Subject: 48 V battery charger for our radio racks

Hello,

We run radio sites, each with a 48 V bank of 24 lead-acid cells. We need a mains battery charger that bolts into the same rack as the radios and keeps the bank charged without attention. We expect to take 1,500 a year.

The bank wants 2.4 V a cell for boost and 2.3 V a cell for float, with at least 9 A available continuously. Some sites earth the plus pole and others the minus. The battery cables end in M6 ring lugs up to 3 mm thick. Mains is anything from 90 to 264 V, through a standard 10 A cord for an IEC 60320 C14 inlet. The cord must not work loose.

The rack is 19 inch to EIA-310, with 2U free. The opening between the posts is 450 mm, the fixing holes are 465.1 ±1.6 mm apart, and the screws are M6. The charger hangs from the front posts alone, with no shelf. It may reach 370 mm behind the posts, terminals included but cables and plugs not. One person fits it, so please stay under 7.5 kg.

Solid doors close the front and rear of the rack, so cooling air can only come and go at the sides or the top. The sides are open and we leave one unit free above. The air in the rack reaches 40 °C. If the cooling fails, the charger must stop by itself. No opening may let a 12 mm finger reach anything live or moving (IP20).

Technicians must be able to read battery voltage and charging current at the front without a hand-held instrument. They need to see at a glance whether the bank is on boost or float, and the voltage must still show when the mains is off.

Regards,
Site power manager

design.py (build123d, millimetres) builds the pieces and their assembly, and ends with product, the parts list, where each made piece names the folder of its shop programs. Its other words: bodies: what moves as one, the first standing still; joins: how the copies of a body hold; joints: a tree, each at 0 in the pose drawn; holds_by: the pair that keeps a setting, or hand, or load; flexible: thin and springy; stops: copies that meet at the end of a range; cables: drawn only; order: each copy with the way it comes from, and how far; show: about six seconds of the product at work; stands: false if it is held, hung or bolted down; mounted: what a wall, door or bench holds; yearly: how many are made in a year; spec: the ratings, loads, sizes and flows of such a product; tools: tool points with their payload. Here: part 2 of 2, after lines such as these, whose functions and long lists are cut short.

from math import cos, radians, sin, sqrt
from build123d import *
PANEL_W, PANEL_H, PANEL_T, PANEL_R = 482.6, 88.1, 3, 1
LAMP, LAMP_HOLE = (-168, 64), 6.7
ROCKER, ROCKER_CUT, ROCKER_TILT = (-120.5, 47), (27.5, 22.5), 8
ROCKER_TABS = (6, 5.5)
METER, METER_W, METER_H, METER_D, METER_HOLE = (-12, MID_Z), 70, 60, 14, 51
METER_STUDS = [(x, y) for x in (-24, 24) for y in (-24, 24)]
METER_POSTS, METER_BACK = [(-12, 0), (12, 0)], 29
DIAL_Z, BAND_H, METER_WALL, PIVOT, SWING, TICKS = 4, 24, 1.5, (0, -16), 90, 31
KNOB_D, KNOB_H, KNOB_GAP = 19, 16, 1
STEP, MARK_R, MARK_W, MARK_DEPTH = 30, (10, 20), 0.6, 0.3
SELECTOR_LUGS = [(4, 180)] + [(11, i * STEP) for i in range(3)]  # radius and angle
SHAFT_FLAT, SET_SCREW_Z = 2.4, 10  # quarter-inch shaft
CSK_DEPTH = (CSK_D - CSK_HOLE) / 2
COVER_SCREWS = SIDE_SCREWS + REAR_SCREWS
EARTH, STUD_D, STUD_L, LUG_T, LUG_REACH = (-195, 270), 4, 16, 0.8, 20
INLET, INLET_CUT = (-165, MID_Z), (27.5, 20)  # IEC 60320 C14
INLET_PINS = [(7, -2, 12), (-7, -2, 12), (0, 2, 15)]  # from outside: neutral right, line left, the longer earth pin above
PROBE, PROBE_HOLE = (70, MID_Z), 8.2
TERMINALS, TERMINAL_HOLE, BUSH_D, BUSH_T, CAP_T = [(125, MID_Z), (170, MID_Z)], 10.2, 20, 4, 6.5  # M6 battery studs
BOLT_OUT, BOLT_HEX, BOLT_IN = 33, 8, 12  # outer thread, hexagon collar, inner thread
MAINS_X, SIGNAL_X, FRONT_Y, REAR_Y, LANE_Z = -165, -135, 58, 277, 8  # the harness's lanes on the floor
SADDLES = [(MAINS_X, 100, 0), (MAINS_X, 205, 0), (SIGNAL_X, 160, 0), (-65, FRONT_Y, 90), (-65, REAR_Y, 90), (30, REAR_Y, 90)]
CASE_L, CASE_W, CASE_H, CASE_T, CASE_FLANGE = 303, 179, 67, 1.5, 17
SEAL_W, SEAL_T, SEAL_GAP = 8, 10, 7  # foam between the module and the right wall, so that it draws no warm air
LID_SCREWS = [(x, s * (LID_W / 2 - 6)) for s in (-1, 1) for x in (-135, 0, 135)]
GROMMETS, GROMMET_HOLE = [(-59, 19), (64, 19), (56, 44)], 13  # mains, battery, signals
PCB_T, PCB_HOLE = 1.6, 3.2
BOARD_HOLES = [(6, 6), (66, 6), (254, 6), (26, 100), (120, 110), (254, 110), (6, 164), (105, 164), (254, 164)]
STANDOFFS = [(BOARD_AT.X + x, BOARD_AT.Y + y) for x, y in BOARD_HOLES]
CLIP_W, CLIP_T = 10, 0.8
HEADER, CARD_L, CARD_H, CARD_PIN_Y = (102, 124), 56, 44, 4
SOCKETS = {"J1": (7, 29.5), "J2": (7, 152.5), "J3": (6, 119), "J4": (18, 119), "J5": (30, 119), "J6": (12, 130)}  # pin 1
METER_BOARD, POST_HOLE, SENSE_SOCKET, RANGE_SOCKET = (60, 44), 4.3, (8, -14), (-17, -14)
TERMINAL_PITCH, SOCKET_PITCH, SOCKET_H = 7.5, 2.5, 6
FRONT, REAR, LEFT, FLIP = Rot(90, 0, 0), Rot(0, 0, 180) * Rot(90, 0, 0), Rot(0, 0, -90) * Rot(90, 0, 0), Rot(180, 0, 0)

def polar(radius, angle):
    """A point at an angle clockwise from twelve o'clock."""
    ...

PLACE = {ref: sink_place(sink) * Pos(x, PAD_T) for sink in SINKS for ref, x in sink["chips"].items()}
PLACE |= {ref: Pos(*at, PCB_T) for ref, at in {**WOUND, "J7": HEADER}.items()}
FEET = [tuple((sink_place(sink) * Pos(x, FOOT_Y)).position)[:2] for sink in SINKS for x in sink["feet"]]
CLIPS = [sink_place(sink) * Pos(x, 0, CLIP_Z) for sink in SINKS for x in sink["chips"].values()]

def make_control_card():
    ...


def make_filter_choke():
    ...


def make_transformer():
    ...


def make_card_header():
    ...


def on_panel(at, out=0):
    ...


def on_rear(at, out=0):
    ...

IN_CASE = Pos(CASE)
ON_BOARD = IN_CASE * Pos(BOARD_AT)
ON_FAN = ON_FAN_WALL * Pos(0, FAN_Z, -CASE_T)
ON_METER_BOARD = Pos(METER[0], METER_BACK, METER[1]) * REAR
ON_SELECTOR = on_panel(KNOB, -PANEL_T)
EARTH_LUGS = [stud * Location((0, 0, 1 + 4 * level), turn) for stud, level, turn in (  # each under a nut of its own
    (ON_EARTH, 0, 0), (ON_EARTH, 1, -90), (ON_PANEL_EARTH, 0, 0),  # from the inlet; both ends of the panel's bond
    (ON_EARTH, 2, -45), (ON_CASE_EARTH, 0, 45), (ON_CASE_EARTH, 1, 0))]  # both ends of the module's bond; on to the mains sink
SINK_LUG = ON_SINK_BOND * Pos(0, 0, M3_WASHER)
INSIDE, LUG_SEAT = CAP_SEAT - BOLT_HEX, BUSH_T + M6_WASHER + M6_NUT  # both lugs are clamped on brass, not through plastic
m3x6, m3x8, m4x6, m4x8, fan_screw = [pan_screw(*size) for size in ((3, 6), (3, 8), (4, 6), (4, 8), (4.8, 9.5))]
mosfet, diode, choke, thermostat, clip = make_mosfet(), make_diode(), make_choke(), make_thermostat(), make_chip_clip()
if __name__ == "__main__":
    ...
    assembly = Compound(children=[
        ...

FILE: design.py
        *[ON_BOARD * place * clip for place in CLIPS],  # Chip clip
        *[ON_BOARD * place * Pos(0, CLIP_T) * REAR * m3x6 for place in CLIPS],  # Chip screw
        ON_BOARD * PLACE["L1"] * make_filter_choke(),  # Filter choke-1
        ON_BOARD * PLACE["L2"] * choke,  # Boost choke-1
        ON_BOARD * PLACE["L3"] * choke,  # Output choke-1

        ON_BOARD * PLACE["T1"] * make_transformer(),  # Transformer-1
        ON_BOARD * PLACE["J7"] * make_card_header(),  # Card header-1
        ON_BOARD * PLACE["J7"] * Pos(0, 1.25 + PCB_T, CARD_PIN_Y) * FRONT * make_control_card(),  # Control card-1
    ])


# ---------------------------------------------------------------- product
def many(name, last, first=1):
    return [f"{name}-{i}" for i in range(first, last + 1)]


def put(copies, way, travel=20):
    return {"put": [copies] if isinstance(copies, str) else copies, "from": way, "travel": travel}


def spot(place, *at):
    return [round(c, 2) for c in (place * Pos(*at)).position]


def thread(male, d, pitch, start, end):
    return {"male": male, "d": d, "pitch": pitch, "from": list(start), "to": list(end)}


def made(folder, material, finish, threads=()):
    return {"folder": folder, "material": material, "finish": finish, **({"threads": list(threads)} if threads else {})}


def unit(name, finish, material, grams, threads=()):
    return {"bought": name, "finish": finish, "material": material, "grams": grams, **({"threads": list(threads)} if threads else {})}


def wire(d, colour, *corners):
    """A lead along straight runs, with rounded corners."""
    points, through = [Vector(*c) for c in corners], []
    for i, (a, b) in enumerate(zip(points, points[1:])):
        way, ease = (b - a).normalized(), min(8, (b - a).length / 2.5)
        for p in (a + way * ease if i else a, b - way * ease if i < len(points) - 2 else b):
            through.append(["frame", [round(c, 2) for c in p], [round(c, 3) for c in way]])
    return {"d": d, "finish": f"{colour} plastic", "through": through}


def harness():
    """Mains and signals have a lane each on the left; the battery leads run behind the module.
    Plugs, ferrules and insulated push-on receptacles at the wires' ends aren't drawn"""
    def screw_terminal(ref, pin, grommet, aside):  # from the terminal out through its grommet
        x, y, z = spot(ON_BOARD, SOCKETS[ref][0], SOCKETS[ref][1] - pin * TERMINAL_PITCH, PCB_T + 6)
        gx, gy, gz = spot(IN_CASE, -CASE_L / 2, *GROMMETS[grommet])
        return [(x - 2, y, z), (x - 12, y, z), (gx + 12, gy + aside, gz), (gx - 18 - aside, gy + aside, gz)]

    def socket(ref, pin, lane):  # from the socket up and out through the signal grommet
        x, y, z = spot(ON_BOARD, SOCKETS[ref][0] + pin * SOCKET_PITCH, SOCKETS[ref][1], PCB_T + SOCKET_H)
        gx, gy, gz = spot(IN_CASE, -CASE_L / 2, *GROMMETS[2])
        gy, gz = gy + 1.6 * (pin - 0.5), gz + 1.6 * lane
        return [(x, y, z), (x, y, gz), (x - 8, gy, gz), (gx - 28 - 1.6 * pin, gy, gz)]

    def meter_socket(at, pin, y):  # from a run across the back of the meter into its board
        x, end, z = spot(ON_METER_BOARD, at[0] + pin * SOCKET_PITCH, at[1], PCB_T + SOCKET_H)
        return [(x, y, z), (x, end, z)]

    def lug(place, out=0):  # in its barrel, or straight ahead of it
        return spot(place, LUG_REACH - 2 + out, 0, 2.4)

    def mains_lane(aside):
        return [(MAINS_X + aside, y, LANE_Z) for y in (225, 80)]

    def rear_lane(aside, *xs):
        return [(x, REAR_Y + aside, LANE_Z) for x in xs]

    def to_meter(pin):  # along the signal lane and the front lane, up to the meter board
        x, y = SIGNAL_X + 2 * pin, FRONT_Y + 2 * pin
        return [(x, 185, LANE_Z), (x, y, LANE_Z), (-45, y, LANE_Z), *meter_socket(SENSE_SOCKET, pin, y)]

    neutral, line, earth = [spot(on_rear(INLET), x, y, -25) for x, y, _ in INLET_PINS]
    plus, minus = [lug(on_rear(at, INSIDE) * FLIP) for at in TERMINALS]
    main, bond, panel, to_module, module, to_sink = EARTH_LUGS
    gx, gy, gz = spot(IN_CASE * Pos(0, 0, 2.8), -CASE_L / 2, *GROMMETS[0])
    cables = [wire(2.8, "green", earth, (earth[0], 255, earth[2]), lug(main, 25), lug(main)),
              wire(2.8, "green", lug(bond), lug(bond, 12), *mains_lane(-4), (MAINS_X, 40, LANE_Z), lug(panel, 20), lug(panel)),
              wire(2.8, "green", lug(to_module), lug(to_module, 20), *[(MAINS_X - 2, y, LANE_Z + 2.5) for y in (225, 150)],
                   (gx - 30, gy, gz), (gx + 20, gy, gz), (gx + 20, gy - 20, gz), lug(module, 10), lug(module)),
              wire(2.8, "green", lug(to_sink), lug(to_sink, 8), lug(SINK_LUG, 25), lug(SINK_LUG))]
    for pin, colour, start, up in ((0, "blue", neutral, 1), (1, "brown", line, -1)):
        feed, switched = [spot(on_panel(ROCKER), s * ROCKER_TABS[0], up * ROCKER_TABS[1], -26) for s in (-1, 1)]
        cables += [wire(2.8, colour, start, (start[0], 255, start[2]), *mains_lane(4 * pin), (feed[0], 50, feed[2]), feed),
                   wire(2.8, colour, *screw_terminal("J1", pin, 0, 1.6 * up), (switched[0], 50, switched[2]), switched)]
    for pin, colour, (x, y, z) in ((0, "black", minus), (1, "red", plus)):
        run = screw_terminal("J2", pin, 1, 2 - 4 * pin)
        cables.append(wire(3.6, colour, *run, *rear_lane(4 * pin - 3, run[-1][0], x - 20), (x - 12, y, z), (x, y, z)))
    for pin, colour in enumerate(("red", "black")):
        fan, top = spot(ON_FAN, -30, 20, -8 - 2 * pin), socket("J3", pin, 0)[:2]
        lamp, probe = spot(on_panel(LAMP), 2.5 * pin - 1.25, 0, -9), spot(on_rear(PROBE), 3 * pin - 1.5, 0, -13)
        to_probe, lane = socket("J4", pin, 1), SIGNAL_X - 2 - 2 * pin
        cables += [wire(1.4, colour, *top, (fan[0], fan[1] + 8, fan[2]), fan),
                   wire(1.4, colour, *to_probe, *rear_lane(4 + 1.6 * pin, to_probe[-1][0], 50), (probe[0], 280, probe[2]), probe),
                   wire(1.4, colour, *socket("J5", pin, 0), (lane, 185, LANE_Z), (lane, 110, LANE_Z), (lamp[0], 35, lamp[2]), lamp)]
    for pin, colour in enumerate(("red", "black", "white")):  # battery plus and both ends of the shunt, each limited or fused on the board
        cables.append(wire(1.4, colour, *socket("J6", 2 - pin, -1), *to_meter(pin)))
    for pin, (r, angle) in enumerate(SELECTOR_LUGS):
        x, y, z = spot(ON_SELECTOR, *polar(r, angle), -20)
        cables.append(wire(1.4, "yellow", (x, y, z), (x, 45 + 2 * pin, z), *meter_socket(RANGE_SOCKET, pin, 45 + 2 * pin)))
    return cables

X, Y, Z, BACK_X, BACK_Y, BACK_Z = [1, 0, 0], [0, 1, 0], [0, 0, 1], [-1, 0, 0], [0, -1, 0], [0, 0, -1]
CHROMATE, BLACK = "#cfc68c zinc steel", "black plastic"
METER_NAME = "moving-coil panel meter 70 x 60, 1 mA 35 ohm"
ROCKER_NAME = "rocker switch, two poles, 16 A 250 V, snap-in"
SELECTOR_NAME = "rotary switch, one pole, three positions of 30 degrees with detents, 6.35 shaft"
FAN_NAME = "fan 60 x 25 12 V 3 W 32 CFM 90 Pa"
BUSH_NAME = "insulating feed-through bush for M6, square neck"
BOOT_NAME = "push-on insulating boot for an M6 stud terminal"

product = {
    "name": "Rack-mount 48 V battery charger",
    "yearly": 1500,
    "pieces": {
        "Tray": made("tray", "steel DC01", CHROMATE),
        "Front panel": made("front_panel", "aluminium 5052-H32", "#262624 paint"),
        "Cover": made("cover", "steel DC01", CHROMATE),
        "Notice label": made("notice_label", "PET", "#dedcd0 plastic"),
        "Warning label": made("warning_label", "PET", "#e2cf10 plastic"),
        "Lamp label": made("lamp_label", "PET", "#dedcd0 plastic"),  # printed "blinking: boost" and "steady: float"
        "Module case": made("module_case", "aluminium 5052-H32", "aluminium"),
        "Module lid": made("module_lid", "aluminium 5052-H32", "aluminium"),
        "Insulator": made("insulator", "PC V0", "white plastic"),
        "Mains thermal pad": made("mains_thermal_pad", "silicone", "grey rubber"),  # ceramic-filled silicone on glass cloth
        "Output thermal pad": made("output_thermal_pad", "silicone", "grey rubber"),
        "Mains heat sink": made("mains_heat_sink", "aluminium 6063-T6", "aluminium"),
        "Output heat sink": made("output_heat_sink", "aluminium 6063-T6", "aluminium"),
        "Power board": made("power_board", "FR4", "green"),
        "Control card": made("control_card", "FR4", "green"),
        "Meter board": made("meter_board", "FR4", "green"),
        # a bought unit of several materials is named by one of them
        "Meter body": unit(METER_NAME, "#262624 plastic", "ABS V0", 70,
                           [thread(True, 3, 0.5, (x, y, 0), (x, y, -10)) for x, y in METER_STUDS]
                           + [thread(True, 4, 0.7, (x, y, -METER_BACK), (x, y, -METER_BACK - 8)) for x, y in METER_POSTS]),
        "Meter dial": unit(METER_NAME, "white paint", "aluminium", 4),
        "Meter cover": unit(METER_NAME, "clear", "acrylic", 7),
        "Meter pointer": unit(METER_NAME, "red paint", "aluminium", 0.1),
        "Rocker switch": unit(ROCKER_NAME, BLACK, "PA6 V0", 12),
        "Rocker paddle": unit(ROCKER_NAME, BLACK, "PA6 V0", 2),
        "Selector switch": unit(SELECTOR_NAME, "grey plastic", "PBT-GF30 V0", 14, [thread(True, 9.5, 0.8, (0, 0, 0), (0, 0, 8))]),
        "Selector shaft": unit(SELECTOR_NAME, "zinc steel", "steel", 6),
        "Selector washer": unit("toothed lock washer 3/8, thin", "zinc steel", "steel", 0.2),
        "Selector nut": unit("panel nut 3/8-32", "nickel", "brass", 1, [thread(False, 9.5, 0.8, (0, 0, 0), (0, 0, 2.3))]),
        "Knob": unit("pointer knob 19 mm for a 6.35 shaft", BLACK, "bakelite", 4,
                     [thread(False, 3, 0.5, (0, -3, SET_SCREW_Z), (0, -KNOB_D / 2, SET_SCREW_Z))]),
        "Lamp holder": unit("snap-in panel clip for a 5 mm LED", "#262624 plastic", "PA6", 0.2),
        "Lamp": {"bought": "LED 5", "finish": "#c8d2c0 plastic"},
        "Mains inlet": unit("IEC 60320 C14 inlet 10 A 250 V, screw flange", BLACK, "PA6 V0", 12),
        "Probe socket": {"bought": "JACK 5.5x2.1", "finish": BLACK},  # with a plastic body, so that the output floats
        "Plus bush": unit(BUSH_NAME + ", red", "red plastic", "PBT-GF30 V0", 2),
        "Minus bush": unit(BUSH_NAME + ", black", BLACK, "PBT-GF30 V0", 2),
        "Terminal cap": unit("insulating cap for an M6 feed-through bush, with a hexagon pocket", BLACK, "PBT-GF30 V0", 4),

        "Plus boot": unit(BOOT_NAME + ", red", "red rubber", "silicone", 5),
        "Minus boot": unit(BOOT_NAME + ", black", "black rubber", "silicone", 5),
        "Spring washer": unit("spring lock washer DIN 127 M6", "tin", "phosphor bronze", 1),
        "Terminal bolt": unit("double-ended M6 stud with a hexagon collar, for a feed-through bush", "brass", "brass", 16,
                              [thread(True, 6, 1, (0, 0, 0), (0, 0, -BOLT_OUT)), thread(True, 6, 1, (0, 0, BOLT_HEX), (0, 0, BOLT_HEX + BOLT_IN))]),
        "Terminal washer": {"bought": "ISO7089 M6", "finish": "brass", "material": "brass"},
        "Terminal nut": {"bought": "ISO4032 M6", "finish": "brass", "material": "brass"},
        "Terminal lug": unit("crimp ring lug M6, 2.5 to 4 mm2", "tin", "copper", 2),
        "Earth lug": unit("crimp ring lug M4, 1.5 mm2", "tin", "copper", 1),
        "Sink lug": unit("crimp ring lug M3, 1.5 mm2", "tin", "copper", 1),
        "Toothed washer": unit("toothed lock washer DIN 6798 M4", "zinc steel", "steel", 0.2),
        "Lock washer": unit("toothed lock washer DIN 6798 M3", "zinc steel", "steel", 0.1),
        "Pilot pin": unit("self-clinching pilot pin 4 x 8", "stainless steel", "stainless steel", 0.8),
        "Grommet": unit("cable grommet for a 13 mm hole", "black rubber", "rubber", 1),
        "Air seal": unit(f"self-adhesive EPDM foam strip {SEAL_W} x {SEAL_T}, UL 94 V0, cut and joined to a frame", "black rubber", "foam", 4),
        "Cable saddle": unit("self-adhesive cable saddle 19 x 19", "white plastic", "PA6 V0", 1),
        "Fan": unit(FAN_NAME, BLACK, "PBT-GF30 V0", 45),
        "Fan rotor": unit(FAN_NAME, BLACK, "PBT-GF30 V0", 20),
        "Bridge rectifier": unit("bridge rectifier GBJ 15 A 800 V, 12 W loss", BLACK, "epoxy", 7),
        "MOSFET": unit("MOSFET TO-247 600 V 30 A, 7 W loss", BLACK, "epoxy", 6),
        "Boost diode": unit("SiC diode TO-247 650 V 10 A, 4 W loss", BLACK, "epoxy", 6),
        "Output diode": unit("ultrafast diode TO-247 400 V 30 A, 7 W loss", BLACK, "epoxy", 6),
        "Thermostat": unit("bimetal thermostat TO-220, opens at 100 C, resets itself, gold contacts 48 V 0.5 A", BLACK, "PPS", 2),
        "Chip clip": {**unit("screw-on spring clip for TO-247, 50 N", "stainless steel", "stainless spring steel 301", 2), "flexible": True},
        "Filter choke": unit("common-mode choke 2 x 2 mH 10 A", "copper", "copper", 35),
        "Boost choke": unit("toroid choke 470 uH 10 A", "copper", "copper", 110),
        "Output choke": unit("toroid choke 150 uH 12 A", "copper", "copper", 110),
        "Transformer": unit("ferrite transformer ETD49, 31 : 12 turns, reinforced insulation", "#d8b830 plastic", "ferrite", 230),
        "Card header": unit("angled pin header 1 x 10, 2.54 pitch", BLACK, "brass", 1),  # brass pins in a plastic strip
        "Cover screw": unit("undercut flat-head screw M3x6 for sheet, cross recess", "zinc steel", "steel", 0.4,
                            [thread(True, 3, 0.5, (0, 0, -CSK_DEPTH), (0, 0, -6))]),
        "Panel screw": {"bought": "ISO7045 M4x8", "finish": "blackened steel"},
        **{name: {"bought": size} for name, size in {
            "Panel nut": "CLINCH M4", "Case nut": "CLINCH M4", "Standoff": "STANDOFF M3x10", "Earth stud": f"STUD M4x{STUD_L}",
            "Case screw": "ISO7045 M4x6", "Fan screw": "TAPPING 4.8x9.5", "Lid screw": "ISO7045 M3x6", "Board screw": "ISO7045 M3x6",
            "Foot screw": "ISO7045 M3x8", "Inlet screw": "ISO7045 M3x8", "Chip screw": "ISO7045 M3x6", "Set screw": "ISO4026 M3x6",
            "Meter nut": "ISO4032 M3", "Post nut": "ISO4032 M4", "Bond screw": "ISO7045 M3x6", "Earth nut": "ISO4032 M4",
            "Socket nut": "ISO4035 M8x1", "Post washer": "ISO7089 M4"}.items()}},
    "bodies": {"frame": ["Tray-1"], "rocker": ["Rocker paddle-1"], "selector": ["Selector shaft-1", "Knob-1", "Set screw-1"],
               "pointer": ["Meter pointer-1"], "rotor": ["Fan rotor-1"]},
    # press: clinch nuts, studs and standoffs hold by a knurl and an undercut, and are drawn plain
    "joins": [*[[c, "Tray-1", "press"] for c in many("Panel nut", 4) + many("Pilot pin", 2) + ["Earth stud-1"]],
              ["Earth stud-2", "Front panel-1", "press"],
              *[[c, "Module case-1", "press"] for c in many("Case nut", 4) + many("Standoff", len(STANDOFFS)) + ["Earth stud-3"]],
              *[[c, "Module case-1", "snap"] for c in many("Grommet", 3)],
              *[[c, "Power board-1", "solder"] for c in many("MOSFET", 3) + many("Output diode", 2) + many("Thermostat", 2) + [
                  "Bridge rectifier-1", "Boost diode-1", "Filter choke-1", "Boost choke-1", "Output choke-1", "Transformer-1", "Card header-1"]],
              # beads of silicone take a knock off the leads of the heavy and the tall parts
              *[[c, "Power board-1", "glue"] for c in ("Boost choke-1", "Output choke-1", "Control card-1")],
              *[[f"{side} thermal pad-1", f"{side} heat sink-1", "glue"] for side in ("Mains", "Output")],  # adhesive on one face
              ["Plus boot-1", "Plus bush-1", "press"], ["Minus boot-1", "Minus bush-1", "press"],
              ["Card header-1", "Control card-1", "solder"], ["Insulator-1", "Module case-1", "glue"],
              ["Air seal-1", "Module case-1", "glue"], *[[c, "Tray-1", "glue"] for c in many("Cable saddle", len(SADDLES))],
              ["Rocker switch-1", "Front panel-1", "snap"], ["Lamp holder-1", "Front panel-1", "snap"],
              ["Lamp-1", "Lamp holder-1", "press"],  # the clip's split legs snap over the LED's flange
              ["Meter cover-1", "Meter body-1", "snap"], ["Meter dial-1", "Meter body-1", "press"],
              ["Notice label-1", "Cover-1", "glue"], ["Warning label-1", "Cover-1", "glue"],
              ["Lamp label-1", "Front panel-1", "glue"]],
    "joints": [
        {"name": "power", "type": "hinge", "on": "frame", "moves": "rocker", "at": spot(on_panel(ROCKER)), "axis": Z,
         "range": [0, 2 * ROCKER_TILT], "holds_by": ["Rocker paddle-1", "Rocker switch-1"]},
        {"name": "range", "type": "hinge", "on": "frame", "moves": "selector", "at": spot(ON_SELECTOR), "axis": Y,
         "range": [0, 2 * STEP], "holds_by": ["Selector shaft-1", "Selector switch-1"]},
        {"name": "reading", "type": "hinge", "on": "frame", "moves": "pointer", "at": spot(on_panel(METER, DIAL_Z), *PIVOT), "axis": Y,
         "range": [0, SWING], "holds_by": "load"},  # the coil's current turns it against two hairsprings
        {"name": "fan", "type": "hinge", "on": "frame", "moves": "rotor", "at": spot(ON_FAN, 0, 0, -11), "axis": X}],
    "stops": [{"joint": joint, "at": at, "between": pair} for joint, end, pair in (
        ("power", 2 * ROCKER_TILT, ["Rocker paddle-1", "Rocker switch-1"]), ("range", 2 * STEP, ["Selector shaft-1", "Selector switch-1"]),
        ("reading", SWING, ["Meter pointer-1", "Meter body-1"])) for at in (0, end)],
    "cables": harness(),
    "order": [  # the module is closed with its leads hanging out, their lugs crimped; they are joined up once it and the panel are in
        {"put": ["Tray-1"]}, {"put": many("Panel nut", 2), "path": [[0, 6, 0], [30, 0, 0], [0, -20, 0]]},
        {"put": many("Panel nut", 4, 3), "path": [[0, 6, 0], [-30, 0, 0], [0, -20, 0]]}, put(["Earth stud-1"] + many("Pilot pin", 2), BACK_Z),
        put("Toothed washer-1", Z), put("Earth lug-1", Z), put("Earth nut-1", Z),
        put(["Mains inlet-1", "Probe socket-1", "Plus bush-1", "Minus bush-1"], Y, 35), put(many("Inlet screw", 2), Y),
        put(["Socket nut-1"] + many("Terminal cap", 2), BACK_Y), put(many("Terminal bolt", 2), BACK_Y, 40),
        put(many("Terminal washer", 2), Y, 25), put(many("Terminal nut", 2), Y, 25), put(many("Terminal washer", 4, 3), Y),
        put(many("Spring washer", 2), Y), put(many("Terminal nut", 4, 3), Y), put(many("Cable saddle", len(SADDLES)), Z),
        {"group": "module", "steps": [
            {"put": ["Module case-1"]}, put(many("Case nut", 4), Z), put(many("Standoff", len(STANDOFFS)), BACK_Z),
            put("Earth stud-3", BACK_X), put("Insulator-1", Z, 70), put(many("Grommet", 3), BACK_X),
            put("Toothed washer-3", X), put("Earth lug-5", X), put("Earth nut-5", X),
            put(["Fan-1", "Fan rotor-1"], Z, 70), put(many("Fan screw", 4), BACK_X),
            {"group": "converter", "steps": [
                {"put": ["Power board-1"]},
                {"group": "mains side", "steps": [
                    {"put": ["Mains heat sink-1"]}, put("Mains thermal pad-1", Y),
                    put(["Bridge rectifier-1", "Boost diode-1", "Thermostat-1"] + many("MOSFET", 3), Y),
                    put(many("Chip clip", 6), Y), put(many("Chip screw", 6), Y), put("Lock washer-1", Y), put("Sink lug-1", Y), put("Bond screw-1", Y)]},
                {"group": "output side", "steps": [
                    {"put": ["Output heat sink-1"]}, put("Output thermal pad-1", BACK_Y), put(many("Output diode", 2) + ["Thermostat-2"], BACK_Y),
                    put(many("Chip clip", 9, 7), BACK_Y), put(many("Chip screw", 9, 7), BACK_Y)]},
                {"group": "controller", "steps": [{"put": ["Control card-1"]}, put("Card header-1", BACK_Y)]},
                put("@mains side", Z, 60), put("@output side", Z, 60), put(many("Foot screw", len(FEET)), BACK_Z),
                put(["Filter choke-1", "Boost choke-1", "Output choke-1", "Transformer-1"], Z, 60), put("@controller", Z, 60)]},
            put("@converter", Z, 70), put(many("Lock washer", 4, 2), Z, 60), put(many("Board screw", len(BOARD_HOLES)), Z, 60),
            put("Earth lug-6", X), put("Earth nut-6", X),
            put("Module lid-1", Z), put(many("Lid screw", len(LID_SCREWS)), Z), put("Air seal-1", X)]},
        {"put": ["@module"], "path": [[0, 0, 4], [-20, 0, 0], [0, 0, 90]]}, put(many("Case screw", 4), BACK_Z),
        put(many("Terminal lug", 2), BACK_Y, 15), put(many("Terminal washer", 6, 5), BACK_Y, 15),
        put(many("Spring washer", 4, 3), BACK_Y, 15), {"put": many("Terminal nut", 6, 5), "path": [[0, -10, 0], [0, 0, 50]]},
        {"group": "front", "steps": [
            {"put": ["Front panel-1"]}, put("Earth stud-2", BACK_Y), put("Toothed washer-2", Y), put("Earth lug-3", Y), put("Earth nut-3", Y),
            put(["Meter body-1", "Meter dial-1", "Meter cover-1", "Meter pointer-1"], BACK_Y, 45),
            put(many("Meter nut", 4), Y, 40), put("Meter board-1", Y), put(many("Post washer", 2), Y), put(many("Post nut", 2), Y),
            put(["Rocker switch-1", "Rocker paddle-1"], BACK_Y, 35), put("Lamp holder-1", BACK_Y), put("Lamp-1", Y),
            put(["Selector switch-1", "Selector shaft-1"], Y, 25), put("Selector washer-1", BACK_Y), put("Selector nut-1", BACK_Y),
            put("Knob-1", BACK_Y), put("Set screw-1", BACK_Z, 10), put("Lamp label-1", BACK_Y)]},
        put("@front", BACK_Y, 60), put(many("Panel screw", 4), BACK_Y),
        put("Earth lug-2", Z), put("Earth nut-2", Z), put("Earth lug-4", Z), put("Earth nut-4", Z), put(["Plus boot-1", "Minus boot-1"], Y, 30),
        put("Cover-1", Z), put(many("Cover screw", len(COVER_SCREWS)), Z), put(["Notice label-1", "Warning label-1"], Z)],
    "show": [{"move": {"power": 2 * ROCKER_TILT}, "seconds": 0.6},
             {"light": True, "seconds": 0.4},
             {"move": {"reading": SWING * 55.2 / 60, "fan": 720}, "seconds": 1.4},
             {"move": {"range": STEP, "reading": SWING * 10.5 / 15, "fan": 1440}, "seconds": 1.3},
             {"move": {"range": 2 * STEP, "reading": SWING * 10.5 / 30, "fan": 2160}, "seconds": 1.3},
             {"move": {"range": 0, "reading": SWING * 55.2 / 60, "fan": 2880}, "seconds": 1.3}],
    "stands": False, "mounted": ["Front panel-1"],
    "spec": {"size": [PANEL_W, None, PANEL_H], "grams": 6800, "volts": 230, "watts": 680, "ip": 20,  # it takes 90 to 264 V
             "mates": [["Front panel-1", "rack 19 2U"], ["Mains inlet-1", "C14"], ["Fan-1", "fan 60"], ["Terminal bolt-1", "M6"]],
             "swap": {"pull": BACK_Y, "grip": "Front panel-1", "tools": True},
             "air": {"in": X, "watts": 75, "rise": 15},  # 680 W in, and 57.6 V x 10.5 A out at the end of the boost
             "amps": {"Terminal bolt-1": 10.5, "Terminal lug-1": 10.5}},
}
